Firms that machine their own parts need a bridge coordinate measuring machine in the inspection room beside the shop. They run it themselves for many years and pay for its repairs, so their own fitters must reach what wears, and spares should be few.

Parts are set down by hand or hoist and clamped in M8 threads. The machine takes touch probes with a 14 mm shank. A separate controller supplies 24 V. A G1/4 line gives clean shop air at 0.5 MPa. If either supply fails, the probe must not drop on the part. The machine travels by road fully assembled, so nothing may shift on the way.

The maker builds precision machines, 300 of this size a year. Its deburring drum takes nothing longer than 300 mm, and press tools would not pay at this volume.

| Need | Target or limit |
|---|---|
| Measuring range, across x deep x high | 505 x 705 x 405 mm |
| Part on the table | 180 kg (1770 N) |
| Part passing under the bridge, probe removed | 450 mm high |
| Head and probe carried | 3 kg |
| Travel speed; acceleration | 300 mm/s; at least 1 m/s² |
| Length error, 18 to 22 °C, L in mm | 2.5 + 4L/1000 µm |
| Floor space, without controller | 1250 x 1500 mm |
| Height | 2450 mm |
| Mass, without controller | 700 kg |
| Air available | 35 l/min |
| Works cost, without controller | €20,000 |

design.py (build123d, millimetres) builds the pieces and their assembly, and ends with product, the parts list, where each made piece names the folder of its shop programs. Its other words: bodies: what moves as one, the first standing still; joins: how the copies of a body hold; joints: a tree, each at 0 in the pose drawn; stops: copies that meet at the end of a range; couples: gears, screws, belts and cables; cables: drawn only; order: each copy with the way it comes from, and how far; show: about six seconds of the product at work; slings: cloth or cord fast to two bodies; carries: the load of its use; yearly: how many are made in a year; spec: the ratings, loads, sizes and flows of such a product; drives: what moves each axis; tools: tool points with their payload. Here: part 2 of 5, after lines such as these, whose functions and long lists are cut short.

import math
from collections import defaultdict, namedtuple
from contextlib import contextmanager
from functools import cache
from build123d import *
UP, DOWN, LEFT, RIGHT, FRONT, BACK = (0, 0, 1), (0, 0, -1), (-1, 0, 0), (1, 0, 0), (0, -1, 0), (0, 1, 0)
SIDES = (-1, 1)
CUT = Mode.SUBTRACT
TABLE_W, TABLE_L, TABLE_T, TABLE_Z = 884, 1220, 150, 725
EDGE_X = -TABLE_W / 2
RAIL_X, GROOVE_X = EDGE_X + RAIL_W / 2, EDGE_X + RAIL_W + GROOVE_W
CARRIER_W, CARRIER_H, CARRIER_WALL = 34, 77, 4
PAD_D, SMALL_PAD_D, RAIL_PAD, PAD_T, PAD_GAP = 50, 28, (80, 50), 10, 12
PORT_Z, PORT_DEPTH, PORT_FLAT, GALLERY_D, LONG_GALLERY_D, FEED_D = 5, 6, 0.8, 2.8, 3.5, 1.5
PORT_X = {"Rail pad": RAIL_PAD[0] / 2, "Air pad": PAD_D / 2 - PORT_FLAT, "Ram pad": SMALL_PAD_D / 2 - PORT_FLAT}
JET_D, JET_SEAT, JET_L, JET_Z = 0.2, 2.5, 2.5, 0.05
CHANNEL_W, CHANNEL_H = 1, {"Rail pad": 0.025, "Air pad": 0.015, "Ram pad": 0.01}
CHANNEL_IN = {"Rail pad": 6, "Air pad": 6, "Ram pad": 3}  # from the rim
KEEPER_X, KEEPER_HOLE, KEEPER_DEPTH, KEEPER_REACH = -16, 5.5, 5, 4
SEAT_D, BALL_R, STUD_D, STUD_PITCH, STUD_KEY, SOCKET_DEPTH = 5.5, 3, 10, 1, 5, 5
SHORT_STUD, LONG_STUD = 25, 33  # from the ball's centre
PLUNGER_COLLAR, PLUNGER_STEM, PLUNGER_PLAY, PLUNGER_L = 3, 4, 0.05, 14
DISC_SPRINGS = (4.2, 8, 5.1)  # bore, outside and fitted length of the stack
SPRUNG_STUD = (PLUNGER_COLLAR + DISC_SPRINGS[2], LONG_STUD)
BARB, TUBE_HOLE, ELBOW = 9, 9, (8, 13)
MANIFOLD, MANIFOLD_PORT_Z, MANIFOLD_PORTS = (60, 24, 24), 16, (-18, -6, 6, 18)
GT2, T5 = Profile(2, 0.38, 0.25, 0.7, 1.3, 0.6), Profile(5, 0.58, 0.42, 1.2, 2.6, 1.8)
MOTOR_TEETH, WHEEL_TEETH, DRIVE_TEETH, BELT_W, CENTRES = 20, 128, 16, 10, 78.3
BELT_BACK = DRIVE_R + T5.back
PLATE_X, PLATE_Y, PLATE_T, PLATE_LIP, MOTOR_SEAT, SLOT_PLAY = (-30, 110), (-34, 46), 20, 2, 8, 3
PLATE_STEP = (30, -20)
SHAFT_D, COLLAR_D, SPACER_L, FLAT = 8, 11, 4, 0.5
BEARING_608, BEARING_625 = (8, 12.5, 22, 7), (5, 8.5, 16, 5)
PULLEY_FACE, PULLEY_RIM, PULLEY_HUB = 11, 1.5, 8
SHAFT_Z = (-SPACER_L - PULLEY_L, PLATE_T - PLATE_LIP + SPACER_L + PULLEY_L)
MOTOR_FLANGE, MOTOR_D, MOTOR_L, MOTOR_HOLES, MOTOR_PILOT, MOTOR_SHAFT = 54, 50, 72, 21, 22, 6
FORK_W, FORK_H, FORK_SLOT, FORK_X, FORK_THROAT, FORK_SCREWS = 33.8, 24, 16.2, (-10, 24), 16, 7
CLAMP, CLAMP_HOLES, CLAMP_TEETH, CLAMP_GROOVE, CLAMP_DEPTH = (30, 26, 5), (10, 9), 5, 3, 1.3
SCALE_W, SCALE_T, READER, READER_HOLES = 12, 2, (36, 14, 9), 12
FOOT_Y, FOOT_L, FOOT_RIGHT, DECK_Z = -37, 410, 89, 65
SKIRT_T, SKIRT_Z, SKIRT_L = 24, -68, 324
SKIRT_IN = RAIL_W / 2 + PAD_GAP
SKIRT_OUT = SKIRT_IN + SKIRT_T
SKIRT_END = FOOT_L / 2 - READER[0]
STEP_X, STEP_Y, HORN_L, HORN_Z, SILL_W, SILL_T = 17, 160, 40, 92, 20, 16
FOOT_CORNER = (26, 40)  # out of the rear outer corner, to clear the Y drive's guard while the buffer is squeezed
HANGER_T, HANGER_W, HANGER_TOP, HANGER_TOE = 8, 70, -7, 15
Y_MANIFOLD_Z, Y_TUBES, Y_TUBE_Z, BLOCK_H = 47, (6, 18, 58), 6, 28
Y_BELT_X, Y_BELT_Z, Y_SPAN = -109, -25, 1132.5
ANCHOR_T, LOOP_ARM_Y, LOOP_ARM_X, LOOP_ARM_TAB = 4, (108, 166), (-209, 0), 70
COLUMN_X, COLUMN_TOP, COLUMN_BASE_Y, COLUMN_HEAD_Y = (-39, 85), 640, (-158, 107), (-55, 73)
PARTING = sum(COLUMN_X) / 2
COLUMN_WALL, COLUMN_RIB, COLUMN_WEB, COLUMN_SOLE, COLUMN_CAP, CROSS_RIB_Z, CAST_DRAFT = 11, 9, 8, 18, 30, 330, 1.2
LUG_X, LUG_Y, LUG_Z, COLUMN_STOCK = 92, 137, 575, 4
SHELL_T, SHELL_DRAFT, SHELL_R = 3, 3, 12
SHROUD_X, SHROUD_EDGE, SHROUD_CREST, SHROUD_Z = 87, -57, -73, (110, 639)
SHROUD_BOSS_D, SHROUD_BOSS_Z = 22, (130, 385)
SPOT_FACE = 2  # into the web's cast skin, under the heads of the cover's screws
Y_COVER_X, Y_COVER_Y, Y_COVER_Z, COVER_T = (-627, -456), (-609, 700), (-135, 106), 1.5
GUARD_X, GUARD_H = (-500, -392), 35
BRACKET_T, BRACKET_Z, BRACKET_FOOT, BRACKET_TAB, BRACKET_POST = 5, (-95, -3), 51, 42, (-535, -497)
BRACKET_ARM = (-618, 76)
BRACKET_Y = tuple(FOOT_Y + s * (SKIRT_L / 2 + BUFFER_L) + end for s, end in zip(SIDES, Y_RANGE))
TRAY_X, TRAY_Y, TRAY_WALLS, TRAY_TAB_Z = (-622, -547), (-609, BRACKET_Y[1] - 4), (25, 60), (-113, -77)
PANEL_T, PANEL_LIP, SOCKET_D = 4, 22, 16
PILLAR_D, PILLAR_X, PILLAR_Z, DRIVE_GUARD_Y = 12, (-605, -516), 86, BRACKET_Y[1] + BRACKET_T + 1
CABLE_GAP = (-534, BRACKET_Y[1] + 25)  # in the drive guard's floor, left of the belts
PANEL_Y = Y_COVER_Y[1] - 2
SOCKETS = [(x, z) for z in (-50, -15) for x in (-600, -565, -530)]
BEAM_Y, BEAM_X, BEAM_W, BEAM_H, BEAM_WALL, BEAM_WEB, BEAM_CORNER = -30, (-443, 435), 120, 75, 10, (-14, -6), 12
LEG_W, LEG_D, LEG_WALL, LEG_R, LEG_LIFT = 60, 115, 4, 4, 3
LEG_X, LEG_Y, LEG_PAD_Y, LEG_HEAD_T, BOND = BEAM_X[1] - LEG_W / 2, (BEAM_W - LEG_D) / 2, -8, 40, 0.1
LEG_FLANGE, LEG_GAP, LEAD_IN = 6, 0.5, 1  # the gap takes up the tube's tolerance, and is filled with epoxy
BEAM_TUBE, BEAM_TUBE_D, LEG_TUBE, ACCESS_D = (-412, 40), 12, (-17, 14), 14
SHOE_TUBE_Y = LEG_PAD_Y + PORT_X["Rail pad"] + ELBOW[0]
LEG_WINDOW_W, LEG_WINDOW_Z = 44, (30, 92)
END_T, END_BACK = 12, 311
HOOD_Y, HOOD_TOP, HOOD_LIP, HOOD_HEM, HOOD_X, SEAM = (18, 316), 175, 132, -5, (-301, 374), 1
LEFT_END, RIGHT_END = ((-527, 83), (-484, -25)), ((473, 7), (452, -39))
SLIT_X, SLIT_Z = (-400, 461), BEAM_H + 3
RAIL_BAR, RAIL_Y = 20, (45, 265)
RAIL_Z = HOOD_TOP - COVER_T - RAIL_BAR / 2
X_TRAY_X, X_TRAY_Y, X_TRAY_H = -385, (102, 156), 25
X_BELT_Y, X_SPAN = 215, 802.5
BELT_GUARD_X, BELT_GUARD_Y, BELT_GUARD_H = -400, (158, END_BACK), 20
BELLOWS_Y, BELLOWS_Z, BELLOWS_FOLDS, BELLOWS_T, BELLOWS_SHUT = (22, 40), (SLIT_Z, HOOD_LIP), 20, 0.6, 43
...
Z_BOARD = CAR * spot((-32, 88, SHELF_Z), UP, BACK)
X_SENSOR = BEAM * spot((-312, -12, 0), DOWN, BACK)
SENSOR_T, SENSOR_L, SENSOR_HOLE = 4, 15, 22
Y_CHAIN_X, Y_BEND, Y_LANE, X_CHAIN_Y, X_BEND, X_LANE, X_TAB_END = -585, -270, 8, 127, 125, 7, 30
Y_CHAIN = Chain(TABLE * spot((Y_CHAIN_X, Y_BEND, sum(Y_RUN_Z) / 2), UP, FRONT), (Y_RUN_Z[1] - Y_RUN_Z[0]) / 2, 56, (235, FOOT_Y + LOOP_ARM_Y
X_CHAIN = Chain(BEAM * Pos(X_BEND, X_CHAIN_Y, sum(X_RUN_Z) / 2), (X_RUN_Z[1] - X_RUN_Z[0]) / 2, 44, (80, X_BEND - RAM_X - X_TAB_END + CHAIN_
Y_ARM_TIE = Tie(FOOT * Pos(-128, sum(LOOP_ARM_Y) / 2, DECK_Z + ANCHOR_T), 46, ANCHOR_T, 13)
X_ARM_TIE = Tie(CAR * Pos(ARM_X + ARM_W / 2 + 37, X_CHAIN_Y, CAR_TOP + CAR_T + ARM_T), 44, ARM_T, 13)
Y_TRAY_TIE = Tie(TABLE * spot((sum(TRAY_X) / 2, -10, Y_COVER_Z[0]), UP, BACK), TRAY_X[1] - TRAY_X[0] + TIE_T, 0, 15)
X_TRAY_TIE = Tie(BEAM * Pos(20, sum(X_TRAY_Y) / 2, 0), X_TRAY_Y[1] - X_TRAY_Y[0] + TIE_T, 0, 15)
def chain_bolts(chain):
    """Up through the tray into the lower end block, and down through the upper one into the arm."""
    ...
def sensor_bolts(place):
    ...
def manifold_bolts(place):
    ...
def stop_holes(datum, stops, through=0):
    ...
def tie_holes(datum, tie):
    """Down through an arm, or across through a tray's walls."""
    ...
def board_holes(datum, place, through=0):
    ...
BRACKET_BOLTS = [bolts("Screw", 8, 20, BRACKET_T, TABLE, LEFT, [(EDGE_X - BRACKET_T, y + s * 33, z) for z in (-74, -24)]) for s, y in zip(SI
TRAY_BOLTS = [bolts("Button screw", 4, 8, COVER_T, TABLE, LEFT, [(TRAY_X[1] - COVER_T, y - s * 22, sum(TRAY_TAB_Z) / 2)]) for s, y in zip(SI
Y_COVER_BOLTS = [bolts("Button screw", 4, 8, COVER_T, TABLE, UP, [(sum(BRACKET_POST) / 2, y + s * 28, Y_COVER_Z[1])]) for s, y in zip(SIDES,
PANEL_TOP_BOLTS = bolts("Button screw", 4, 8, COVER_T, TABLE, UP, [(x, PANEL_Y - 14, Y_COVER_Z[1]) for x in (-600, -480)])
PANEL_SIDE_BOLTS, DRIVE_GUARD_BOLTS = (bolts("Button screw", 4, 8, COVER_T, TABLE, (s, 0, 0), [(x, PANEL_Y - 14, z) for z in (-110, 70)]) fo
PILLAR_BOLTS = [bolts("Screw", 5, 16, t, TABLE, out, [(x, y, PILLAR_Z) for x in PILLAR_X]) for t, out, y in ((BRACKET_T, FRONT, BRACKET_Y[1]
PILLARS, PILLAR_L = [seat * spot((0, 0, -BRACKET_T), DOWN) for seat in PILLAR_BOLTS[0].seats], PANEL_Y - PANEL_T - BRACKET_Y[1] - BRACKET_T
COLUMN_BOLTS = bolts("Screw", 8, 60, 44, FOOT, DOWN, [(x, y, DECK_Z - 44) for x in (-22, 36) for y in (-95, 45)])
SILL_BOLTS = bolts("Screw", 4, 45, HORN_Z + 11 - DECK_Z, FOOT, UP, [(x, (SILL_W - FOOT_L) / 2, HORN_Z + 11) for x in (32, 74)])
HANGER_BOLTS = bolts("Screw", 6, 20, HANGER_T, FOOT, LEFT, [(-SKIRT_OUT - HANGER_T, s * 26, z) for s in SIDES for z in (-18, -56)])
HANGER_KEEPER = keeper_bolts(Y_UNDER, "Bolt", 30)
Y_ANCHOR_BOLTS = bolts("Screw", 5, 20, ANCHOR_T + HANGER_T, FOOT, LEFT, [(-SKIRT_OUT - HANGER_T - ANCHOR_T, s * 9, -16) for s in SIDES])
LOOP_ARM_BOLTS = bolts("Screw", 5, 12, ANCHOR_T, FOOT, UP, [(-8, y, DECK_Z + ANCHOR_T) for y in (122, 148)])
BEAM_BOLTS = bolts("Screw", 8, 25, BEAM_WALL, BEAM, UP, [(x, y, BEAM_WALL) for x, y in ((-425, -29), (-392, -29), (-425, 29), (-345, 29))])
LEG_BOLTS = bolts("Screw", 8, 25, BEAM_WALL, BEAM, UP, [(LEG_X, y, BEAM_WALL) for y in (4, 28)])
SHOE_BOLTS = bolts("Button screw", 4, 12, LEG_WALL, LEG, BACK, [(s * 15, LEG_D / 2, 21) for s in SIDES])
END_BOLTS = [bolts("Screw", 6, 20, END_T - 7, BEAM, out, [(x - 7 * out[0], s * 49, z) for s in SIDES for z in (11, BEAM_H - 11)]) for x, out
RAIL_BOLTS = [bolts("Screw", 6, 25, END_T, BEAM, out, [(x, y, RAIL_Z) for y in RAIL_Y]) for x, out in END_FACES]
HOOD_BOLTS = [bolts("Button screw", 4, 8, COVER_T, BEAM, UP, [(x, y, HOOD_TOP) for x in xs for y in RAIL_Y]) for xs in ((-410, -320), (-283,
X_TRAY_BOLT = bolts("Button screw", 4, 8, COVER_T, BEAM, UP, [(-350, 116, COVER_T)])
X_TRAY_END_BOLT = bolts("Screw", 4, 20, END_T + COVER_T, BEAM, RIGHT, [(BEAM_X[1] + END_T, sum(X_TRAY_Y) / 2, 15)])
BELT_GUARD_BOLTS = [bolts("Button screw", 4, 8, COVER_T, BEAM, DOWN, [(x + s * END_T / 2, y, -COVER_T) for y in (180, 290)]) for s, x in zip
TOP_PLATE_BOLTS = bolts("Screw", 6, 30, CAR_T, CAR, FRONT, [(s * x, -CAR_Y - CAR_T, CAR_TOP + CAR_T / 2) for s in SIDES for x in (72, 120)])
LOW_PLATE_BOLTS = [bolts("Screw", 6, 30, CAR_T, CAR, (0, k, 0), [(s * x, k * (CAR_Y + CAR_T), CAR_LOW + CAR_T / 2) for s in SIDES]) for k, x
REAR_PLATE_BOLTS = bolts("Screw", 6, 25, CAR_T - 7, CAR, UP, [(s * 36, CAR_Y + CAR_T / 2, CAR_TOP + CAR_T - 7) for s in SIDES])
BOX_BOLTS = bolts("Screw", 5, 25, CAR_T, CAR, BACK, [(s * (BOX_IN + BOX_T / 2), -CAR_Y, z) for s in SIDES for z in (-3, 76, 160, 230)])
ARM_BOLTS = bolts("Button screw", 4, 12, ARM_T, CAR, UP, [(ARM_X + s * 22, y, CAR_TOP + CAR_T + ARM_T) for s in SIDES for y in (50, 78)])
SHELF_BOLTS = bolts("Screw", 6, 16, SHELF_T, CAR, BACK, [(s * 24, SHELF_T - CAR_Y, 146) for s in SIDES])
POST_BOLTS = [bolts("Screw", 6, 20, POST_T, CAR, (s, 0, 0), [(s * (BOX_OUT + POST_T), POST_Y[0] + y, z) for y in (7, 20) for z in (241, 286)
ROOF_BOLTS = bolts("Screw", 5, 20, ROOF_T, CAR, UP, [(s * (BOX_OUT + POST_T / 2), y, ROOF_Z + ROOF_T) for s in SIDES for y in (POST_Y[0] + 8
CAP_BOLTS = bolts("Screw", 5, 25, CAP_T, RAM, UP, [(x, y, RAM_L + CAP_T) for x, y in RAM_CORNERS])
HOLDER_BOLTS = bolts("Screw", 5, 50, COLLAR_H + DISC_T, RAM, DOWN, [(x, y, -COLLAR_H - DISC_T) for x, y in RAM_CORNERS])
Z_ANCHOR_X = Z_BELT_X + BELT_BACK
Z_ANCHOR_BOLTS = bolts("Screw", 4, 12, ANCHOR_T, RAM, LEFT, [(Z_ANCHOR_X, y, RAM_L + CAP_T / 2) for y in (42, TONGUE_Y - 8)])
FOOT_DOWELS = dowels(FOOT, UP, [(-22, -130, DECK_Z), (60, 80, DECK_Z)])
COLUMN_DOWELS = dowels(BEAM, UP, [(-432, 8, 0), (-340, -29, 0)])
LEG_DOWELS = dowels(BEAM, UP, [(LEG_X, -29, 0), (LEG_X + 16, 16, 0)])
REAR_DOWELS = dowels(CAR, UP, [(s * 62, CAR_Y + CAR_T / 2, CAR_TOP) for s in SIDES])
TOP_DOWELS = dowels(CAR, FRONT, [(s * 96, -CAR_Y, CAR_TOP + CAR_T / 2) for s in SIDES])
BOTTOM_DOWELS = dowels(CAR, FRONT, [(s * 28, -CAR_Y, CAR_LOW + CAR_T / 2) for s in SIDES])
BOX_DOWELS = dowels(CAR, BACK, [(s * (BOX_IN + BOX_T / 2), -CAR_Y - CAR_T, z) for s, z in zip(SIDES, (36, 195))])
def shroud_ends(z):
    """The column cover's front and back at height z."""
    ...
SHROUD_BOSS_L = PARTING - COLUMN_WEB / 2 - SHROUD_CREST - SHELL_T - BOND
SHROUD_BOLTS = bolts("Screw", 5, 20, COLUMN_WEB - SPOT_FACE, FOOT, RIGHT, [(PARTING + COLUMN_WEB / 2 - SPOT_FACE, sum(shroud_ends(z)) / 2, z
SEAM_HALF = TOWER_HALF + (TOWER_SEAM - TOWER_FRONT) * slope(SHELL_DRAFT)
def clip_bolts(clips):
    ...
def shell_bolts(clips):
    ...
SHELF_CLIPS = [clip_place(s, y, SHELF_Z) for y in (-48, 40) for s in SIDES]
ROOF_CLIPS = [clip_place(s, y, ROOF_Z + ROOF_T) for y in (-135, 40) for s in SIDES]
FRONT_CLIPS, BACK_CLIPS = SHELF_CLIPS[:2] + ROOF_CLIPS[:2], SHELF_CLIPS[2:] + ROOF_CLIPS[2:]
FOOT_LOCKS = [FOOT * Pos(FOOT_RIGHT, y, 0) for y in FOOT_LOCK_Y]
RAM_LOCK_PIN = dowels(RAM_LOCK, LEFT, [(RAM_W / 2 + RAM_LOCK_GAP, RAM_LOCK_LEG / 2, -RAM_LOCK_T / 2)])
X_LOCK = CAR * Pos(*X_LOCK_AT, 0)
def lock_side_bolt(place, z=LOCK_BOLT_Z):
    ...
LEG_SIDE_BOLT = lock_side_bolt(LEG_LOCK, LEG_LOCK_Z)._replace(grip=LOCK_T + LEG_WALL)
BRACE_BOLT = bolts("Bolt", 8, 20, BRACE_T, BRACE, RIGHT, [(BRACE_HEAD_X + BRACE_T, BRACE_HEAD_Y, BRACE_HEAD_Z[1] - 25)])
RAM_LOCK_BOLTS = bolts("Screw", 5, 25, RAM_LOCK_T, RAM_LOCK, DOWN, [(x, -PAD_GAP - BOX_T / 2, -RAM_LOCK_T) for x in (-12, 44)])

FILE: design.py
def make_carrier_plug():
    """Its three ribs are oversize, and are drawn as the tube squeezes them"""
    half_w, half_h = CARRIER_W / 2 - CARRIER_WALL, CARRIER_H / 2 - CARRIER_WALL
    with BuildPart() as plug:
        block(both(CARRIER_W / 2), both(CARRIER_H / 2), (0, 2))
        block(both(half_w - 2), both(half_h - 2), (-10, 0))
        for z in (-3, -6, -9):
            block(both(half_w), both(half_h), (z - 1, z))
    return plug.part


def y_bracket(k):
    """The cross plate at the front (0) or rear (1) of the rail, with its three tabs and the arm that bears the cover."""
    s, y, t, roof = SIDES[k], BRACKET_Y[k], BRACKET_T, Y_COVER_Z[1] - COVER_T
    (left, right), (tip, under) = BRACKET_POST, BRACKET_ARM
    plate = [(EDGE_X - 2 * t, BRACKET_Z[0]), (EDGE_X - 2 * t, BRACKET_Z[1]), (right, BRACKET_Z[1], 8), (right, roof - 2 * t), (tip, roof - 2 * t),
             (tip, under, 3), (left, under, 8), (left, TRAY_TAB_Z[0]), (right, TRAY_TAB_Z[0]), (right + 10, BRACKET_Z[0])]
    prism(across_y(y + t * k), plate, t)
    folded(level(BRACKET_Z[0]), [(right, y), (EDGE_X, y), (EDGE_X, y + s * BRACKET_FOOT)][::s], t, t, BRACKET_Z[1] - BRACKET_Z[0])
    folded(across_x(tip), [(y, under + t), (y, roof), (y + s * BRACKET_TAB, roof)][::-s], t, t, right - tip)
    folded(level(TRAY_TAB_Z[0]), [(right, y + s * t), (TRAY_X[1], y + s * t), (TRAY_X[1], y + s * (t - BRACKET_TAB))][::s], t, t, TRAY_TAB_Z[1] - TRAY_TAB_Z[0])
    clear(TABLE, BRACKET_BOLTS[k])
    tap(TABLE, TRAY_BOLTS[k], Y_COVER_BOLTS[k], through=t)
    stop_holes(TABLE, [Y_STOPS[k]], through=t)


def make_front_bracket():
    with BuildPart() as bracket:
        y_bracket(0)
        clear(TABLE, Y_DRIVE.tension)
    return bracket.part


def make_rear_bracket():
    x = RAIL_X + Y_BELT_X
    with BuildPart() as bracket:
        y_bracket(1)
        for heights in ((Y_COVER_Z[0], BRACKET_Z[0]), (BRACKET_Z[1], Y_COVER_Z[1] - COVER_T - 2 * BRACKET_T)):  # finger guard before the pulleys
            prism(across_y(BRACKET_Y[1] + BRACKET_T), oblong((BRACKET_POST[1], Y_COVER_X[1]), heights), BRACKET_T)
        prism(across_y(BRACKET_Y[1] + BRACKET_T), oblong((x - 8, x + 8), (Y_BELT_Z - 17, Y_BELT_Z + 17), 3), BRACKET_T, CUT)
        clear(TABLE, Y_DRIVE.mount, PILLAR_BOLTS[0])
    return bracket.part


def make_y_tray():
    floor = Y_COVER_Z[0]
    with BuildPart() as tray:
        line = [(TRAY_X[0], floor + TRAY_WALLS[0]), (TRAY_X[0], floor), (TRAY_X[1], floor), (TRAY_X[1], floor + TRAY_WALLS[1])]
        folded(across_y(TRAY_Y[1]), line, COVER_T, COVER_T, TRAY_Y[1] - TRAY_Y[0])
        clear(TABLE, *TRAY_BOLTS, chain_bolts(Y_CHAIN)[0])
        tie_holes(TABLE, Y_TRAY_TIE)
    return tray.part


def make_y_cover():
    (left, right), (front, back), (low, top), t = Y_COVER_X, Y_COVER_Y, Y_COVER_Z, COVER_T
    with BuildPart() as cover:
        folded(across_y(back), [(right, top), (left, top), (left, low)], t, t, back - front)
        folded(across_x(GUARD_X[0]), [(front + 20, top), (front - 2 * t, top), (front - 2 * t, top - GUARD_H)], t, t, right - GUARD_X[0])
        block((right, GUARD_X[1]), (front - 2 * t, front - t), (top - GUARD_H, top - 3 * t))  # finger guard across the rail's end
        clear(TABLE, *Y_COVER_BOLTS, PANEL_TOP_BOLTS, PANEL_SIDE_BOLTS)
    return cover.part


def make_socket_panel():
    left, top, t = Y_COVER_X[0] + COVER_T, Y_COVER_Z[1] - COVER_T, PANEL_T
    right, low = Y_COVER_X[1] - COVER_T, Y_COVER_Z[0]
    with BuildPart() as panel:
        folded(across_x(left + 3 * t), [(PANEL_Y, low), (PANEL_Y, top), (PANEL_Y - PANEL_LIP, top)], t, t, right - left - 6 * t)
        folded(level(low), [(right, PANEL_Y - PANEL_LIP), (right, PANEL_Y), (left, PANEL_Y), (left, PANEL_Y - PANEL_LIP)], t, t, top - low - 3 * t)
        rods([spot((x, PANEL_Y, z), BACK) for x, z in SOCKETS], SOCKET_D + 0.4, 0, -t, CUT)
        clear(TABLE, PILLAR_BOLTS[1])
        tap(TABLE, PANEL_TOP_BOLTS, PANEL_SIDE_BOLTS, DRIVE_GUARD_BOLTS, through=t)
        board_holes(TABLE, Y_BOARD, through=t)
    return panel.part


def make_panel_pillar():
    """Two of them hold the socket panel, so that the Y cover comes off without its cables."""
    with BuildPart() as pillar:
        rod(PILLAR_D, 0, PILLAR_L)
        tapped([spot((0, 0, 0), DOWN), Pos(0, 0, PILLAR_L)], 5, 14)
    return pillar.part


def make_drive_guard():
    """Shuts the Y drive in from below and from the table's side."""
    right, floor = Y_COVER_X[1], Y_COVER_Z[0] - COVER_T - 1
    with BuildPart() as guard:
        folded(across_y(PANEL_Y), [(TRAY_X[0], floor), (right, floor), (right, Y_COVER_Z[1] - 2 * COVER_T)], COVER_T, COVER_T, PANEL_Y - DRIVE_GUARD_Y)
        block((TRAY_X[0] - 1, CABLE_GAP[0]), (DRIVE_GUARD_Y - 1, CABLE_GAP[1]), (floor - 1, floor + COVER_T + 1), CUT)
        clear(TABLE, DRIVE_GUARD_BOLTS)
    return guard.part


# ======== Air bearings

def pad_ports(name, sides=(1,)):
    return [spot((s * PORT_X[name], 0, PORT_Z), (s, 0, 0), UP) for s in sides]


def air_pad(name, half_x, half_y, ports, gallery):
    """Air comes in at a flat of the rim, and through the jet into a cross and a frame of channels.

    The channels hold about a quarter of the air that the film does, so the film damps and does not hammer."""
    turned([(0, PAD_T), (SEAT_D / 2, PAD_T), (0, PAD_T - SEAT_D / 2)], CUT)
    block(both(half_x), both(CHANNEL_W / 2), (0, CHANNEL_H[name]), CUT)
    block(both(CHANNEL_W / 2), both(half_y), (0, CHANNEL_H[name]), CUT)
    rod(JET_SEAT, 0, JET_Z + JET_L, CUT)
    rod(FEED_D, 0, PORT_Z, CUT)
    tapped(ports, 5, PORT_DEPTH)
    rods(ports, gallery, 0, -PORT_X[name] - 1, CUT)


def round_pad(name, d, sides):
    r = d / 2 - CHANNEL_IN[name]
    rod(d, 0, PAD_T)
    for s in sides:  # flats for the fittings' seals
        block((s * PORT_X[name], s * d), both(d), (0, PAD_T), CUT)
    turned(oblong((r - CHANNEL_W / 2, r + CHANNEL_W / 2), (0, CHANNEL_H[name])), CUT)
    air_pad(name, r, r, pad_ports(name, sides), GALLERY_D)


def make_rail_pad():
    """Carries 560 N on a film of 0.008 and 1.1 l/min, and 1030 N on 0.004."""
    x, y = (side / 2 - CHANNEL_IN["Rail pad"] for side in RAIL_PAD)
    with BuildPart() as pad:
        prism(Plane.XY, oblong(both(RAIL_PAD[0] / 2), both(RAIL_PAD[1] / 2), 3), PAD_T)
        with BuildSketch():
            RectangleRounded(2 * x + CHANNEL_W, 2 * y + CHANNEL_W, CHANNEL_W / 2)
            Rectangle(2 * x - CHANNEL_W, 2 * y - CHANNEL_W, mode=CUT)
        extrude(amount=CHANNEL_H["Rail pad"], mode=CUT)
        air_pad("Rail pad", x, y, pad_ports("Rail pad"), LONG_GALLERY_D)
        rods([Pos(KEEPER_X, 0, PAD_T)], KEEPER_HOLE, 0, -KEEPER_DEPTH, CUT)
    return pad.part


def make_air_pad():
    """Carries 300 N on a film of 0.008 and 0.85 l/min, and 465 N on 0.004."""
    with BuildPart() as pad:
        round_pad("Air pad", PAD_D, [1])
    return pad.part


def make_ram_pad():
    """Carries 90 N on a film of 0.008. It is drilled right across, so that one air line runs from pad to pad round the ram."""
    with BuildPart() as pad:
        round_pad("Ram pad", SMALL_PAD_D, SIDES)
    return pad.part


def ball_end():
    Sphere(BALL_R, arc_size1=-90, arc_size2=0, align=(Align.CENTER, Align.CENTER, Align.MAX))


def key_socket(top):
    hexagon(STUD_KEY, top - SOCKET_DEPTH, top, CUT)
    rod(STUD_KEY, top - SOCKET_DEPTH - 1.5, top, CUT)


def pad_stud(length):
    """M10 x 1, with a ball end for the pad's cone and a hexagon socket to set the gap."""
    r = STUD_D / 2
    ball_end()
    turned([(0, 0), (BALL_R, 0), (BALL_R, 0.5), (r, 0.5 + r - BALL_R), (r, length - 0.8), (r - 0.8, length), (0, length)])
    key_socket(length)


def make_short_stud():
    with BuildPart() as stud:
        pad_stud(SHORT_STUD)
    return stud.part


def make_long_stud():
    with BuildPart() as stud:
        pad_stud(LONG_STUD)
    return stud.part


def make_sprung_stud():
    """Where aluminium clasps granite, the pad is pushed by disc springs on a plunger, and keeps its load as the room warms and cools.

    The stud is turned in until the springs are 0.5 shorter, which gives 535 N: half a turn from touching in the foot, 1.1 turns in the hanger."""
    r, (start, end) = STUD_D / 2, SPRUNG_STUD
    with BuildPart() as stud:
        turned([(0, start), (r - 0.8, start), (r, start + 0.8), (r, end - 0.8), (r - 0.8, end), (0, end)])
        rod(PLUNGER_STEM, start, PLUNGER_L + 2, CUT)
        key_socket(end)
    return stud.part


def make_plunger():
    collar, stem = DISC_SPRINGS[1] / 2, (PLUNGER_STEM - PLUNGER_PLAY) / 2
    with BuildPart() as plunger:
        ball_end()
        turned([(0, 0), (BALL_R, 0), (BALL_R, 0.5), (collar, 0.5 + collar - BALL_R), (collar, PLUNGER_COLLAR), (stem, PLUNGER_COLLAR),
                (stem, PLUNGER_L - 0.3), (stem - 0.3, PLUNGER_L), (0, PLUNGER_L)])
    return plunger.part


def make_manifold():
    length, width, height = MANIFOLD
    with BuildPart() as manifold:
        block(both(length / 2), both(width / 2), (0, height))
        rods(MANIFOLD_MOUTHS, 5, 0, -PORT_DEPTH, CUT)
        rods(MANIFOLD_MOUTHS[:4], 4.2, 0, -width, CUT)
        rods(MANIFOLD_MOUTHS[9:10], 4.2, 0, -length, CUT)
        rods(MANIFOLD_MOUTHS[10:], 4.2, 0, MANIFOLD_PORT_Z - height, CUT)
        clear(Pos(), manifold_bolts(Pos()))
    return manifold.part


# ======== Belt drive

def make_drive_plate():
    bore, motor = BEARING_608[2], MOTOR_FLANGE / 2 + 1
    (left, right), (near, far), (step_x, step_y) = PLATE_X, PLATE_Y, PLATE_STEP
    with BuildPart() as plate:
        prism(Plane.XY, [(left, step_y, 3), (step_x, step_y, 8), (step_x + step_y - near, near, 3), (right, near, 3), (right, far, 3), (left, far, 3)], PLATE_T)
        turned([(0, 0), (bore / 2 + 0.3, 0), (bore / 2, 0.3), (bore / 2, PLATE_T - PLATE_LIP), (0, PLATE_T - PLATE_LIP)], CUT)  # H7, for two 608 bearings
        rod(bore - 3, 0, PLATE_T, CUT)
        prism(level(MOTOR_SEAT), oblong((CENTRES - motor - SLOT_PLAY, PLATE_X[1] + 10), both(motor), 7), PLATE_T, CUT)
        with BuildSketch():  # slots to tension the first belt
            with Locations((CENTRES, 0)):
                SlotCenterToCenter(SLOT_PLAY, MOTOR_PILOT + 0.2)
                with GridLocations(2 * MOTOR_HOLES, 2 * MOTOR_HOLES, 2, 2):
                    SlotCenterToCenter(SLOT_PLAY, CLEARANCE[4])
        extrude(amount=MOTOR_SEAT, mode=CUT)
        tap(Pos(), KEEPER_BOLTS)
        tap(X_DRIVE.unit, X_DRIVE.mount)
    return plate.part


def make_drive_shaft():
    r, collar = SHAFT_D / 2, PLATE_T - PLATE_LIP
    with BuildPart() as shaft:
        rod(SHAFT_D, *SHAFT_Z)
        chamfer(shaft.edges().filter_by(GeomType.CIRCLE), 0.5)
        rod(COLLAR_D, collar, collar + SPACER_L)
        for s, end in zip(SIDES, SHAFT_Z):  # flats for the pulleys' set screws
            block(both(r), (-r, FLAT - r), (end, end - s * PULLEY_HUB), CUT)
    return shaft.part


def make_shaft_spacer():
    with BuildPart() as spacer:
        rod(COLLAR_D, 0, SPACER_L)
        rod(SHAFT_D + 0.1, 0, SPACER_L, CUT)
    return spacer.part


def make_idler_fork():
    with BuildPart() as fork:
        block(FORK_X, both(FORK_H / 2), both(FORK_W / 2))
        prism(across_y(FORK_H / 2), [(FORK_X[0], -FORK_SLOT / 2), (FORK_THROAT, -FORK_SLOT / 2), (FORK_THROAT, FORK_SLOT / 2), (FORK_X[0], FORK_SLOT / 2)], FORK_H, CUT)
        rod(BEARING_625[0] + 0.1, 0, FORK_W, CUT)
        rod(4, -FORK_W, 0, CUT)
        rods([spot((FORK_X[1], s * FORK_SCREWS, 0), RIGHT) for s in SIDES], 5, 0, FORK_THROAT - FORK_X[1], CUT)
    return fork.part


def make_belt_clamp():
    """Grooved for the T5 teeth; it grips five teeth of the endless belt."""
    length, width, t = CLAMP
    with BuildPart() as clamp:
        block(both(length / 2), both(width / 2), (0, t))
        with GridLocations(T5.pitch, 0, CLAMP_TEETH, 1):
            Box(CLAMP_GROOVE, width, 2 * CLAMP_DEPTH, mode=CUT)
        rods([Pos(a * CLAMP_HOLES[0], b * CLAMP_HOLES[1], 0) for a in SIDES for b in SIDES], CLEARANCE[3], 0, t, CUT)
    return clamp.part


def make_y_anchor():
    z = Y_BELT_Z - BELT_BACK - ANCHOR_T
    with BuildPart() as anchor:
        folded(across_y(CLAMP[0] / 2 + 2), [(Y_BELT_X - 16, z), (-SKIRT_OUT - HANGER_T, z), (-SKIRT_OUT - HANGER_T, HANGER_TOP)], ANCHOR_T, ANCHOR_T, CLAMP[0] + 4)
        clear(FOOT, Y_ANCHOR_BOLTS)
        tap(FOOT, Y_DRIVE.grip, through=ANCHOR_T)
    return anchor.part


def make_x_arm():
    """Takes the X belt and the moving end of the cable chain."""
    (left, right), (front, back) = (ARM_X + s * ARM_W / 2 for s in SIDES), X_TRAY_Y
    with BuildPart() as arm:
        tab = [(right, front, 5), (right + 27, front, 3), (right + 27, front - 8, 3), (X_TAB_END, front - 8, 3), (X_TAB_END, back, 3), (right, back, 5)]
        prism(level(CAR_TOP + CAR_T), [(left, 42, 3), (right, 42, 3), *tab, (ARM_X + 17, X_BELT_Y + 16, 3), (ARM_X - 17, X_BELT_Y + 16, 3), (left, back)], ARM_T)
        tie_holes(CAR, X_ARM_TIE)
        clear(CAR, ARM_BOLTS)
        tap(CAR, X_DRIVE.grip, chain_bolts(X_CHAIN)[1], through=ARM_T)
    return arm.part


def make_z_anchor():
    y, z = tuple(local([Z_DRIVE.clamp], RAM)[0].position)[1:]
    low, high, top = z - CLAMP[0] / 2, z + CLAMP[0] / 2, RAM_L + CAP_T + 1
    with BuildPart() as anchor:
        prism(across_x(Z_ANCHOR_X), [(35, RAM_L - 1, 2), (y - 45, RAM_L - 1, 5), (y - 20, low, 3), (y + 15, low, 3), (y + 15, high, 3), (y - 18, high, 3), (y - 18, top, 5), (35, top, 2)], ANCHOR_T)
        clear(RAM, Z_ANCHOR_BOLTS)
        tap(RAM, Z_DRIVE.grip, through=ANCHOR_T)
    return anchor.part


# ======== Bridge

def make_foot():
    """The casting is stabilised (T7) before it is milled, so that it keeps its shape."""
    half = FOOT_L / 2
    with BuildPart() as foot:
        block((-SKIRT_OUT, FOOT_RIGHT), both(half), (PAD_GAP, DECK_Z))
        prism(level(PAD_GAP), oblong((-2 * SKIRT_OUT, FOOT_CORNER[0] - SKIRT_OUT), (half - FOOT_CORNER[1], FOOT_L), 5), DECK_Z, CUT)
        block((SKIRT_IN, SKIRT_OUT), (-half, SKIRT_END), (SKIRT_Z, PAD_GAP))
        block((-SKIRT_OUT, -SKIRT_IN), both(SKIRT_L / 2), (SKIRT_Z, PAD_GAP))
        for s in SIDES:  # steps that bare the top studs
            prism(level(PAD_GAP + SKIRT_T), oblong((-2 * SKIRT_OUT, STEP_X), (s * STEP_Y, s * FOOT_L), 11), DECK_Z, CUT)
        stud_holes(FOOT, Y_TOP + Y_FLANK, SKIRT_T)
        keeper_holes(FOOT, Y_TOP + Y_FLANK, SKIRT_T)
        press_holes(FOOT, FOOT_DOWELS)
        rods([spot((-SKIRT_OUT, s * y, Y_TUBE_Z), RIGHT) for s in SIDES for y in Y_TUBES], TUBE_HOLE, 0, SKIRT_T, CUT)  # air tubes
        clear(FOOT, COLUMN_BOLTS, sunk=DECK_Z - PAD_GAP - COLUMN_BOLTS.grip)
        tap(FOOT, SILL_BOLTS, BLOCK_BOLTS, HANGER_BOLTS, Y_ANCHOR_BOLTS, LOOP_ARM_BOLTS, manifold_bolts(Y_MANIFOLD), *map(lock_side_bolt, FOOT_LOCKS))
    return foot.part


def make_hanger():
    """Reaches under the table's edge, where its pad pulls the foot down with 535 N: both top pads stay loaded at the drive's peak thrust"""
    x, z = -SKIRT_OUT - HANGER_T, -TABLE_T - PAD_GAP - SKIRT_T
    with BuildPart() as hanger:
        folded(across_y(HANGER_W / 2), [(x, HANGER_TOP), (x, z), (HANGER_TOE, z)], HANGER_T, 1.5 * HANGER_T, HANGER_W)
        stud_holes(FOOT, Y_UNDER, SKIRT_T)
        tap(FOOT, HANGER_KEEPER, through=HANGER_T)
        clear(FOOT, HANGER_BOLTS, Y_ANCHOR_BOLTS)
    return hanger.part


def make_sill_block():
    with BuildPart() as horn:
        block((STEP_X, FOOT_RIGHT), (-FOOT_L / 2, HORN_L - FOOT_L / 2), (DECK_Z, HORN_Z))
        clear(FOOT, SILL_BOLTS)
    return horn.part


def make_sill():
    with BuildPart() as sill:
        prism(level(HORN_Z), oblong((1 - SKIRT_IN, FOOT_RIGHT), (-FOOT_L / 2, SILL_W - FOOT_L / 2), 2), SILL_T)
        clear(FOOT, SILL_BOLTS, sunk=SILL_T)
    return sill.part


def make_reader_block():
    """Comes off the foot's rear end with the reader on it."""
    with BuildPart() as spacer:
        block(both(READER[0] / 2), both(BLOCK_H / 2), (-BLOCK_T, 0))
        rods(local(Y_READER_BOLTS.seats, Y_READER), 3.6, 0, -BLOCK_T, CUT)  # coarse clearance, to line the reader up
        clear(Y_READER, BLOCK_BOLTS)
    return spacer.part


def make_loop_arm():
    """Carries the moving end of the Y cable chain."""
    (left, right), (front, back) = LOOP_ARM_X, LOOP_ARM_Y
    with BuildPart() as arm:
        prism(level(DECK_Z), [(right, front, 3), (right, back, 3), (left, back, 3), (left, front - LOOP_ARM_TAB, 3),
                              (left + LOOP_ARM_TAB, front - LOOP_ARM_TAB, 3), (left + LOOP_ARM_TAB, front, 8)], ANCHOR_T)
        tie_holes(FOOT, Y_ARM_TIE)
        clear(FOOT, LOOP_ARM_BOLTS)
        tap(FOOT, chain_bolts(Y_CHAIN)[1], through=ANCHOR_T)
    return arm.part


def column_ends(z):
    share = (z - DECK_Z) / (COLUMN_TOP - DECK_Z)
    return [low + (high - low) * share for low, high in zip(COLUMN_BASE_Y, COLUMN_HEAD_Y)]


def column_pockets():
    """Two bays of six triangles, between the walls, the spine, the cross rib and the diagonals."""
    heights = DECK_Z + COLUMN_SOLE - COLUMN_RIB / 2, CROSS_RIB_Z, COLUMN_TOP - COLUMN_CAP + COLUMN_RIB / 2
    rows = [[Vector(y - s * (COLUMN_WALL - COLUMN_RIB / 2), z) for s, y in zip(SIDES, column_ends(z))] for z in heights]
    pockets = []
    for (a, b), (d, c) in zip(rows, rows[1:]):
        cross = a + (c - a) * ((b - a).length / ((b - a).length + (c - d).length))
        rim = [a, (a + b) / 2, b, c, (c + d) / 2, d]
        for p, q in zip(rim, rim[1:] + rim[:1]):
            with BuildSketch(across_x(0)) as pocket:
                Polygon(p, q, cross, align=None)
                offset(amount=-COLUMN_RIB / 2, kind=Kind.INTERSECTION)
                fillet(pocket.vertices(), 4)
            pockets.append(pocket.sketch.face())
    return pockets

@cache
def column_casting(stock=0):
    """A web on the parting plane, and walls and crossed ribs to both sides; stock lengthens both ends."""
    def row(z):
        return [(y, z) for y in column_ends(z)]

    pockets = column_pockets()
    base, head, depth = row(DECK_Z - stock), row(COLUMN_TOP + stock), COLUMN_X[1] - PARTING
    with BuildPart() as column:
        for way in (LEFT, RIGHT):
            extrude(outline(across_x(PARTING), [*base, *head[::-1]]), amount=depth, dir=way, taper=CAST_DRAFT)
            for pocket in pockets:
                floor = Pos(PARTING + way[0] * COLUMN_WEB / 2, 0, 0) * pocket
                room = Solid.extrude_taper(floor if floor.normal_at().X * way[0] > 0 else -floor, Vector(way) * depth, -CAST_DRAFT)
                add(room.fillet(2.5, room.faces().sort_by(Axis((0, 0, 0), way))[0].edges()), mode=CUT)
        lug = [(column_ends(LUG_Z)[1] - 6, LUG_Z), (LUG_Y, LUG_Z, 8), (LUG_Y, COLUMN_TOP + stock), (COLUMN_HEAD_Y[1] - 6, COLUMN_TOP + stock)]
        extrude(outline(across_x(PARTING), lug), amount=LUG_X - PARTING, dir=RIGHT, taper=CAST_DRAFT)
    return column.part


def make_column():
    """The casting is stabilised (T7) before it is milled, so that it keeps its shape."""
    with BuildPart() as column:
        add(column_casting(COLUMN_STOCK))
        block(both(FOOT_L), both(FOOT_L), (DECK_Z, COLUMN_TOP), Mode.INTERSECT)
        tap(FOOT, COLUMN_BOLTS, through=COLUMN_SOLE + 1)
        tap(FOOT, BEAM_BOLTS, X_TRAY_BOLT, BRACE_BOLT)
        clear(FOOT, SHROUD_BOLTS, sunk=SPOT_FACE)
        hole_and_slot(FOOT, FOOT_DOWELS)
        press_holes(FOOT, COLUMN_DOWELS)
    return column.part


@cache
def shroud_body(inset, beyond=0):
    """The column cover as a solid, inset from its outside and carried on past its open side and ends."""
    sections, lean, right = [], slope(SHELL_DRAFT), SHROUD_X + beyond
    for z in (SHROUD_Z[0] - beyond, SHROUD_Z[1] + beyond):
        front, back = (y - s * inset for s, y in zip(SIDES, shroud_ends(z)))
        edge, narrow = SHROUD_EDGE + inset, (SHROUD_X - SHROUD_EDGE - inset) * lean
        with BuildSketch(level(z)) as section:
            with BuildLine():
                Polyline((edge, front + narrow), (right, front - beyond * lean), (right, back + beyond * lean), (edge, back - narrow))
                ThreePointArc((edge, back - narrow), (SHROUD_CREST + inset, (front + back) / 2), (edge, front + narrow))
            make_face()
            fillet(section.vertices().sort_by(Axis.X)[:2], SHELL_R - inset)
        sections.append(section.sketch.face())
    return Solid.make_loft([s.outer_wire() for s in sections], ruled=True)


def make_column_cover():
    with BuildPart() as cover:
        add(shroud_body(0))
        add(shroud_body(SHELL_T, 5), mode=CUT)
    return cover.part


def make_cover_boss():
    with BuildPart() as boss:
        rod(SHROUD_BOSS_D, -SHROUD_BOSS_L, 0)
        tapped([Pos()], 5, 16)
    return boss.part


def make_leg():
    with BuildPart() as leg:
        prism(level(LEG_LIFT), oblong(both(LEG_W / 2), both(LEG_D / 2), LEG_R), COLUMN_TOP - LEG_FLANGE - LEG_LIFT)
        block(both(LEG_W / 2 - LEG_WALL), both(LEG_D / 2 - LEG_WALL), (0, COLUMN_TOP), CUT)
        prism(across_y(LEG_D / 2), oblong(both(LEG_WINDOW_W / 2), LEG_WINDOW_Z, 10), LEG_WALL, CUT)  # for key and spanner at the pad's stud
        clear(LEG, LEG_SIDE_BOLT, SHOE_BOLTS)
    return leg.part


def leg_plug(zs, lead, back=LEG_GAP):
    """Goes into the leg's tube, with a lead-in round its lower (0) or upper (1) end."""
    x, y = LEG_W / 2 - LEG_WALL, LEG_D / 2 - LEG_WALL
    with BuildPart() as plug:
        prism(level(zs[0]), oblong(both(x - LEG_GAP), (LEG_GAP - y, y - back), 2), zs[1] - zs[0])
        chamfer(plug.edges().group_by(Axis.Z)[-lead], LEAD_IN)
    return plug.part


def make_leg_head():
    """Its flange stands on the tube's end."""
    datum, plug = LEG * Pos(0, 0, COLUMN_TOP), leg_plug((-LEG_HEAD_T, -LEG_FLANGE), 0)
    with BuildPart() as head:
        add(plug)
        prism(level(-LEG_FLANGE), oblong(both(LEG_W / 2), both(LEG_D / 2), LEG_R), LEG_FLANGE)
        rods([Pos(*LEG_TUBE)], TUBE_HOLE, 0, -LEG_HEAD_T, CUT)
        tap(datum, LEG_BOLTS)
        press_holes(datum, LEG_DOWELS)
    return head.part


def make_leg_shoe():
    """Two screws draw it against the tube's rear wall while the epoxy sets."""
    plug = leg_plug((PAD_GAP, PAD_GAP + SKIRT_T), 1, back=0)
    with BuildPart() as shoe:
        add(plug)
        stud_holes(LEG, Y_LEG, SKIRT_T)
        keeper_holes(LEG, Y_LEG, SKIRT_T)
        rods([Pos(0, SHOE_TUBE_Y, PAD_GAP)], 12, 0, SKIRT_T, CUT)
        tap(LEG, LEG_SIDE_BOLT._replace(grip=LEG_SIDE_BOLT.grip + LEG_GAP), SHOE_BOLTS)
    return shoe.part


def beam_cavities():
    y, low, high, c = BEAM_W / 2 - BEAM_WALL, BEAM_WALL, BEAM_H - BEAM_WALL, BEAM_CORNER
    return [[(web, low), (s * (y - c), low), (s * y, low + c), (s * y, high - c), (s * (y - c), high), (web, high)] for s, web in zip(SIDES, BEAM_WEB)]


def make_beam():
    """The X guide: all four faces are ground, hard anodised, and then lapped parallel within 0.003."""
    with BuildPart() as beam:
        block(BEAM_X, both(BEAM_W / 2), (0, BEAM_H))
        for cavity in beam_cavities():
            prism(across_x(BEAM_X[0]), cavity, BEAM_X[1] - BEAM_X[0], CUT)
        clear(BEAM, BEAM_BOLTS, LEG_BOLTS)
        rods(local(BEAM_BOLTS.seats + LEG_BOLTS.seats, BEAM), ACCESS_D, BEAM_H - 3 * BEAM_WALL, BEAM_H, CUT)
        rods([spot((BEAM_TUBE[0], BEAM_W / 2, BEAM_TUBE[1]), BACK)], BEAM_TUBE_D, 0, -BEAM_WALL, CUT)
        rods([spot((LEG_X + LEG_TUBE[0], LEG_Y + LEG_TUBE[1], 0), DOWN), *local([X_SENSOR * Pos(SENSOR_HOLE, 0, 0)], BEAM)], TUBE_HOLE, 0, -BEAM_WALL, CUT)
        rods(local([X_LOCK], BEAM), X_LOCK_DOG[0] + 0.2, 0, BEAM_WALL, CUT)  # between the scale and the pads' track
        slip_holes(BEAM, COLUMN_DOWELS + LEG_DOWELS, BEAM_WALL)
        tap(BEAM, *END_BOLTS, sensor_bolts(X_SENSOR))
    return beam.part


def end_plate(k):
    top, step = HOOD_TOP - COVER_T - 3, HOOD_Y[0] + 4
    x = (BEAM_X[0] - END_T, BEAM_X[1])[k]
    prism(across_x(x), [(-BEAM_W / 2, 0), (END_BACK, 0, 5), (END_BACK, top, 5), (step, top, 5), (step, BEAM_H, CORNER_R), (-BEAM_W / 2, BEAM_H)], END_T)
    clear(BEAM, END_BOLTS[k], sunk=END_T)
    clear(BEAM, RAIL_BOLTS[k])
    tap(BEAM, BELT_GUARD_BOLTS[k])
    rods([spot((x, *BELLOWS_ROD_AT), RIGHT)], CLEARANCE[BELLOWS_ROD_D], 0, END_T, CUT)
    return across_x(x)


def make_left_end_plate():
    with BuildPart() as plate:
        face = end_plate(0)
        prism(face, oblong((95, 160), (30, 75), 10), END_T, CUT)  # cables to the board
        clear(BEAM, X_DRIVE.mount)
        board_holes(BEAM, X_BOARD, through=END_T)
    return plate.part


def make_right_end_plate():
    with BuildPart() as plate:
        face = end_plate(1)
        prism(face, oblong((85, 285), (40, 95), 10), END_T, CUT)
        clear(BEAM, X_DRIVE.tension, X_TRAY_END_BOLT)
    return plate.part


def make_bellows_rod():
    """Drawn tight between the end plates; both bellows hang on it, clear of the beam."""
    with BuildPart() as guide:
        rod(BELLOWS_ROD_D, 0, BELLOWS_ROD_L)
    return guide.part


def make_cover_rail():
    datum = BEAM * Pos(0, RAIL_Y[0], RAIL_Z)
    with BuildPart() as rail:
        block(BEAM_X, both(RAIL_BAR / 2), both(RAIL_BAR / 2))
        tap(datum, *[b._replace(seats=b.seats[::2]) for b in RAIL_BOLTS + HOOD_BOLTS])
    return rail.part


def make_x_tray():
    (front, back), end, t = X_TRAY_Y, BEAM_X[1], COVER_T
    with BuildPart() as tray:
        folded(across_x(X_TRAY_X), [(front, X_TRAY_H), (front, 0), (back, 0), (back, X_TRAY_H)], t, t, end - 3 * t - X_TRAY_X)
        folded(across_y(back - 3 * t), [(X_TRAY_X, 0), (end, 0), (end, X_TRAY_H)], t, t, back - front - 6 * t)
        clear(BEAM, X_TRAY_BOLT, X_TRAY_END_BOLT, chain_bolts(X_CHAIN)[0])
        tie_holes(BEAM, X_TRAY_TIE)
    return tray.part


def make_belt_guard():
    """Shuts the beam cover from below, under the X belt."""
    (front, back), t = BELT_GUARD_Y, COVER_T
    with BuildPart() as guard:
        folded(across_x(BELT_GUARD_X), [(front, BELT_GUARD_H), (front, -t), (back, -t), (back, BELT_GUARD_H)], t, t, BEAM_X[1] - 2 * t - BELT_GUARD_X)
        block((BEAM_X[0] - END_T, BEAM_X[1] + END_T), (front + 4 * t, back - 4 * t), (-t, 0))
        clear(BEAM, *BELT_GUARD_BOLTS)
    return guard.part


def hood(xs, lip, hem):
    """The beam covers' common section: back wall, top and front lip."""
    folded(across_x(min(xs)), [(HOOD_Y[1], hem), (HOOD_Y[1], HOOD_TOP), (HOOD_Y[0], HOOD_TOP), (HOOD_Y[0], lip)], COVER_T, COVER_T, abs(xs[1] - xs[0]))


def make_beam_cover():
    with BuildPart() as cover:
        hood(HOOD_X, HOOD_LIP, HOOD_HEM)
        clear(BEAM, HOOD_BOLTS[1])
    return cover.part


def end_housing(s, corners, window):
    """A hood with a kinked end wall; the corners are left as close open seams."""
    (x, knee), (toe, low), t = *corners, COVER_T
    inner, seam = x - s * (2 * t + 0.5), HOOD_X[s > 0] + s * SEAM
    hood((inner, seam), low, low)
    folded(across_y(HOOD_Y[1] - 2 * t - 0.5), [(toe, low), (x, knee), (x, HOOD_TOP), (seam, HOOD_TOP)][::s], t, t, HOOD_Y[1] - HOOD_Y[0] - 4 * t - 1)
    for y in (HOOD_Y[0] + t, HOOD_Y[1]):
        prism(across_y(y), [(inner, knee), (inner, low), (toe - s * 2, low)], t, CUT)
        prism(across_y(y), [(inner, HOOD_TOP - 3 * t), (x, HOOD_TOP - 3 * t), (x, knee), (toe, low), (toe - s * 2, low), (inner, knee)], t)
    prism(across_y(HOOD_Y[0] + t), [(seam, low), (seam, HOOD_LIP), *window], t, CUT)


def make_left_housing():
    plate, toe = BEAM_X[0] - END_T - 2, LEFT_END[1][0] + 7
    with BuildPart() as housing:
        end_housing(-1, LEFT_END, [(SLIT_X[0], HOOD_LIP), (SLIT_X[0], SLIT_Z), (plate, SLIT_Z), (plate, 2), (toe - 7, 2), (toe - 7, LEFT_END[1][1])])
        prism(across_y(HOOD_Y[1]), oblong((plate, HOOD_X[0]), (LEFT_END[1][1], HOOD_HEM)), COVER_T, CUT)
        clear(BEAM, HOOD_BOLTS[0])
    return housing.part


def make_right_housing():
    plate = BEAM_X[1] + END_T + 1
    with BuildPart() as housing:
        end_housing(1, RIGHT_END, [(SLIT_X[1], HOOD_LIP), (SLIT_X[1], SLIT_Z), (plate, SLIT_Z), (plate, RIGHT_END[1][1])])
        clear(BEAM, HOOD_BOLTS[2])
    return housing.part


# ======== Carriage and tower

def make_main_plate():
    """The carriage's front wall, and the back of the ram's guide box."""
    top = CAR_TOP + CAR_T
    with BuildPart() as plate:
        prism(across_y(-CAR_Y), mirrored([(CAR_HALF, BOX_Z[0], 2), (CAR_HALF, WING_Z, CORNER_R), (CAR_WING, WING_Z, 5), (CAR_WING, top, 2), (BOX_OUT, top, 10), (BOX_OUT, BOX_Z[1], 2)]), CAR_T)
        stud_holes(CAR, X_FRONT + Z_REAR, CAR_T)
        clear(CAR, TOP_PLATE_BOLTS, LOW_PLATE_BOLTS[0], BOX_BOLTS)
        slip_holes(CAR, BOTTOM_DOWELS, CAR_T)
        for pair in (TOP_DOWELS, BOX_DOWELS[::-1]):
            hole_and_slot(CAR, pair, CAR_T)
        tap(CAR, SHELF_BOLTS, through=CAR_T)
    return plate.part


def make_top_plate():
    """Its right wing is notched for the shut bellows."""
    (half, y), (notch_x, notch_y), back = TUBE_NOTCH, WING_NOTCH, CAR_Y + CAR_T
    with BuildPart() as plate:
        prism(level(CAR_TOP), [(half, y, 8), (half, -CAR_Y), (CAR_WING, -CAR_Y), (CAR_WING, notch_y, 5), (notch_x, notch_y, 8), (notch_x, back, 5),
                               (-108, back, 5), (-CAR_WING, BELLOWS_Y[1] + 2, 5), (-CAR_WING, -CAR_Y), (-half, -CAR_Y), (-half, y, 8)], CAR_T)
        prism(level(CAR_TOP), oblong(both(26), (CAR_Y - 14, CAR_Y - 1), CORNER_R), CAR_T, CUT)  # air tubes to the rear and lower pads
        prism(level(CAR_TOP), oblong((TUBE_SLOT_X - 7, TUBE_SLOT_X + 7), (4, TOP_PAD_Y + 2), CORNER_R), CAR_T, CUT)
        stud_holes(CAR, X_TOP, CAR_T)
        clear(CAR, REAR_PLATE_BOLTS, sunk=CAR_T)
        press_holes(CAR, TOP_DOWELS)
        slip_holes(CAR, REAR_DOWELS, CAR_T)
        tap(CAR, TOP_PLATE_BOLTS, manifold_bolts(X_MANIFOLD))
        tap(CAR, ARM_BOLTS, through=CAR_T)
    return plate.part


def make_rear_plate():
    half, notch = CAR_HALF + 3, STOP_NOTCH[0] - 4  # the leads of the reader and of a switch pass through the notch
    with BuildPart() as plate:
        prism(across_y(CAR_Y + CAR_T), [(-half, CAR_LOW, 2), (notch, CAR_LOW, 2), (notch, 0, 8), (half, 0, 2), (half, CAR_TOP, 2), (-half, CAR_TOP, 2)], CAR_T)
        stud_holes(CAR, X_REAR, CAR_T)
        clear(CAR, LOW_PLATE_BOLTS[1])
        press_holes(CAR, REAR_DOWELS)
        tap(CAR, REAR_PLATE_BOLTS)
    return plate.part


def make_bottom_plate():
    x, y = STOP_NOTCH
    with BuildPart() as plate:
        prism(level(CAR_LOW), [(-CAR_HALF, -CAR_Y, 2), (BOTTOM_LUG, -CAR_Y, 2), (BOTTOM_LUG, y, 2), (x, y + BOTTOM_LUG - x, 8), (x, CAR_Y, 2), (-CAR_HALF, CAR_Y, 2)], CAR_T)
        stud_holes(CAR, X_UNDER, CAR_T)
        rods(local([X_LOCK], CAR), X_LOCK_D, 0, CAR_LOW, CUT)
        clear(CAR, X_READER_BOLTS)
        press_holes(CAR, BOTTOM_DOWELS)
        tap(CAR, *LOW_PLATE_BOLTS)
        stop_holes(CAR, X_STOPS)
    return plate.part


def box_section():
    return mirrored([(BOX_IN, RAM_Y - BOX_IN), (BOX_IN, RAM_Y + BOX_IN), (BOX_OUT, RAM_Y + BOX_IN), (BOX_OUT, RAM_Y - BOX_OUT)])


def make_guide_box():
    with BuildPart() as box:
        prism(level(BOX_Z[0]), box_section(), BOX_Z[1] - BOX_Z[0])
        stud_holes(CAR, Z_SIDE, BOX_T)
        clear(CAR, Z_READER_BOLTS)
        rods(local([Z_READER], CAR), 6.5, 0, -BOX_T, CUT)  # for the reader's cable
        tap(CAR, BOX_BOLTS, RAM_LOCK_BOLTS)
        tap(CAR, *POST_BOLTS, through=BOX_T)
        press_holes(CAR, BOX_DOWELS)
        stop_holes(CAR, Z_STOPS[:1])
    return box.part


def make_tower_post():
    with BuildPart() as post:
        block(both(POST_T / 2), POST_Y, (0, ROOF_Z - POST_FOOT))
        clear(POSTS[1], POST_BOLTS[1])
        tap(POSTS[1], ROOF_BOLTS._replace(seats=ROOF_BOLTS.seats[2:]))
    return post.part


def make_tower_top():
    with BuildPart() as top:
        prism(Plane.XY, mirrored([(34, RAM_Y - 58, 5), (77, RAM_Y - 18, 5), (80, 52, 5)]), ROOF_T)
        prism(Plane.XY, oblong(both(50), (RAM_Y + 10, -32), 8), ROOF_T, CUT)  # room for the lines over the ram's cap
        prism(Plane.XY, oblong((-8, 50), (-20, 36), 8), ROOF_T, CUT)
        prism(Plane.XY, oblong((10, 50), (RAM_Y - 10, RAM_Y + 30), 8), ROOF_T, CUT)
        rods([Pos(0, RAM_Y, 0)], CLEARANCE[ROD_D], 0, ROOF_T, CUT)
        clear(ROOF, ROOF_BOLTS, Z_DRIVE.tension)
        tap(ROOF, clip_bolts(ROOF_CLIPS), through=ROOF_T)
        stop_holes(ROOF, Z_STOPS[1:], through=ROOF_T)
    return top.part


def make_motor_shelf():
    (half, low), (front, back), t = SHELF_FLANGE, SHELF_Y, SHELF_T
    with BuildPart() as shelf:
        folded(across_x(-half), [(back, SHELF_Z), (-CAR_Y, SHELF_Z), (-CAR_Y, low)], t, 1.5 * t, 2 * half)
        prism(level(SHELF_Z - t), mirrored([(80, front + 1, 3), (82, 52, 5), (68, back, 5)]), t)
        prism(level(SHELF_Z - t), oblong((-100, -30), (-12, 15), 5), t, CUT)  # cables from the beam
        clear(CAR, SHELF_BOLTS, Z_DRIVE.mount)
        tap(CAR, clip_bolts(SHELF_CLIPS), through=t)
        board_holes(CAR, Z_BOARD, through=t)
    return shelf.part


def make_cover_clip():
    with BuildPart() as clip:
        folded(across_y(CLIP[1] / 2), [(0, CLIP[2]), (0, 0), (CLIP[0], 0)], CLIP_T, CLIP_T, CLIP[1])
        clear(Pos(), clip_bolts([Pos()]))
        tap(Pos(), shell_bolts([Pos()]), through=CLIP_T)
    return clip.part


def drafted(plan, side, inset, rounds):
    """A drawn shape from its plan and side views, inset from the outside; rounds picks the faces whose rims are rounded."""
    with BuildPart() as body:
        extrude(Pos(0, 0, -TOWER_Z[1]) * plan, amount=3 * TOWER_Z[1], dir=UP)
        view = outline(across_x(-2 * CHEEK_HALF), side).face()
        extrude(Face(view.outer_wire().offset_2d(-inset, kind=Kind.INTERSECTION)) if inset else view, amount=4 * CHEEK_HALF, dir=RIGHT, mode=Mode.INTERSECT)
        rims = [e for f in body.faces() if rounds(f.normal_at().Z) and abs(f.normal_at().Y) > 0.01 for e in f.edges() if e.length < 100 or abs(e.tangent_at(0.5).Y) > 0.5 or abs(e.center().Y - TOWER_SEAM) > 100]
        fillet(rims, SHELL_R - 3 - inset)
    return body.part


@cache
def tower_front_body(inset):
    """The front shell as a solid, carried on past the seam and its lower edge."""
    lean, back, low = slope(SHELL_DRAFT), TOWER_SEAM + 60, TOWER_Z[0] - 20
    half, front = TOWER_HALF, TOWER_FRONT
    with BuildSketch() as plan:
        with BuildLine():
            Polyline((half, front), (half + (back - front) * lean, back), (-half - (back - front) * lean, back), (-half, front))
            ThreePointArc((-half, front), (0, TOWER_CREST), (half, front))
        make_face()
        fillet(plan.vertices().sort_by(Axis.Y)[:2], SHELL_R)
        if inset:
            offset(amount=-inset, kind=Kind.INTERSECTION)
    chin, ahead = (TOWER_CREST - TOWER_FRONT) / CHIN_H, TOWER_CREST - 10
    roof = [(y, TOWER_Z[1] + (y - TOWER_SEAM) * lean) for y in (back + 10, ahead)]
    tower = drafted(plan.sketch, [(back + 10, low), *roof, (ahead, TOWER_Z[0] + (ahead - TOWER_FRONT) / chin), (TOWER_FRONT - 20 * chin, low)], inset, lambda up: up > 0.9)
    half, front, back = CHEEK_HALF - inset, CHEEK_Y + inset, back - inset
    plan = outline(Plane.XY, mirrored([(half, front, SHELL_R - inset), (half + (back - front) * lean, back)]))
    side = [(y, z + s * (y - CHEEK_Y) * lean) for s, z in zip(SIDES, CHEEK_Z) for y in (CHEEK_Y - 10, back + 10)[::-s]]
    whole = (tower + drafted(plan, side, inset, lambda up: abs(up) > 0.9)).solid()
    roots = [e for e in whole.edges() if all(TOWER_HALF - 5 < abs(v.X) < TOWER_HALF + 20 and low + 20 < v.Z < HOOD_TOP + 10 and v.Y > CHEEK_Y - 1 for v in e.vertices()) and e.center().Y < back - 1]
    return whole.fillet(SHELL_R / 3 + inset, roots)


@cache
def tower_back_body(inset):
    lean, front, back, low = slope(TOWER_TAPER), TOWER_SEAM - 60, TOWER_BACK - inset, CHEEK_Z[1] - 20
    plan = outline(Plane.XY, mirrored([(SEAM_HALF - inset - (front - TOWER_SEAM) * lean, front), (SEAM_HALF - inset - (back - TOWER_SEAM) * lean, back, SHELL_R - inset)]))
    roof = [(y, TOWER_Z[1] - (y - TOWER_SEAM) * slope(SHELL_DRAFT)) for y in (TOWER_BACK + 10, front - 10)]
    return drafted(plan, [(front - 10, low), (TOWER_BACK + 10, low), *roof], inset, lambda up: up > 0.9)


def make_z_cover():
    with BuildPart() as cover:
        add(tower_front_body(0))
        add(tower_front_body(SHELL_T), mode=CUT)
        block(both(2 * CHEEK_HALF), (TOWER_CREST - 1, TOWER_SEAM), (TOWER_Z[0], TOWER_Z[1] + 1), Mode.INTERSECT)
        block(both(2 * CHEEK_HALF), (NOTCH_Y, TOWER_BACK), (-TOWER_Z[1], SLIT_Z), CUT)  # room for the beam
        rods(local(shell_bolts(FRONT_CLIPS).seats, CAR), 5.5, 1, -SHELL_T - 1, CUT)
    return cover.part


def make_z_back_cover():
    with BuildPart() as cover:
        add(tower_back_body(0))
        add(tower_back_body(SHELL_T), mode=CUT)
        block(both(2 * CHEEK_HALF), (TOWER_SEAM + SEAM, TOWER_BACK + 1), (HOOD_TOP + 5, TOWER_Z[1] + 1), Mode.INTERSECT)
        rods(local(shell_bolts(BACK_CLIPS).seats, CAR), 5.5, 1, -SHELL_T - 1, CUT)
    return cover.part


# ======== Ram

def ram_cavity():
    wall, corner = RAM_W / 2 - RAM_WALL, 11
    return mirrored([(corner, -wall), (wall, -corner), (wall, corner), (corner, wall)])


def make_ram():
    """The Z guide: all four faces are ground, hard anodised, and then lapped parallel within 0.003."""
    with BuildPart() as ram:
        block(both(RAM_W / 2), both(RAM_W / 2), (0, RAM_L))
        prism(Plane.XY, ram_cavity(), RAM_L, CUT)
        tap(RAM, CAP_BOLTS, HOLDER_BOLTS, Z_SCALE_BOLTS)
        rods(local(RAM_LOCK_PIN, RAM), RAM_PIN_HOLE, 0, DOWEL_DEPTH, CUT)  # beside the pads' track
    return ram.part
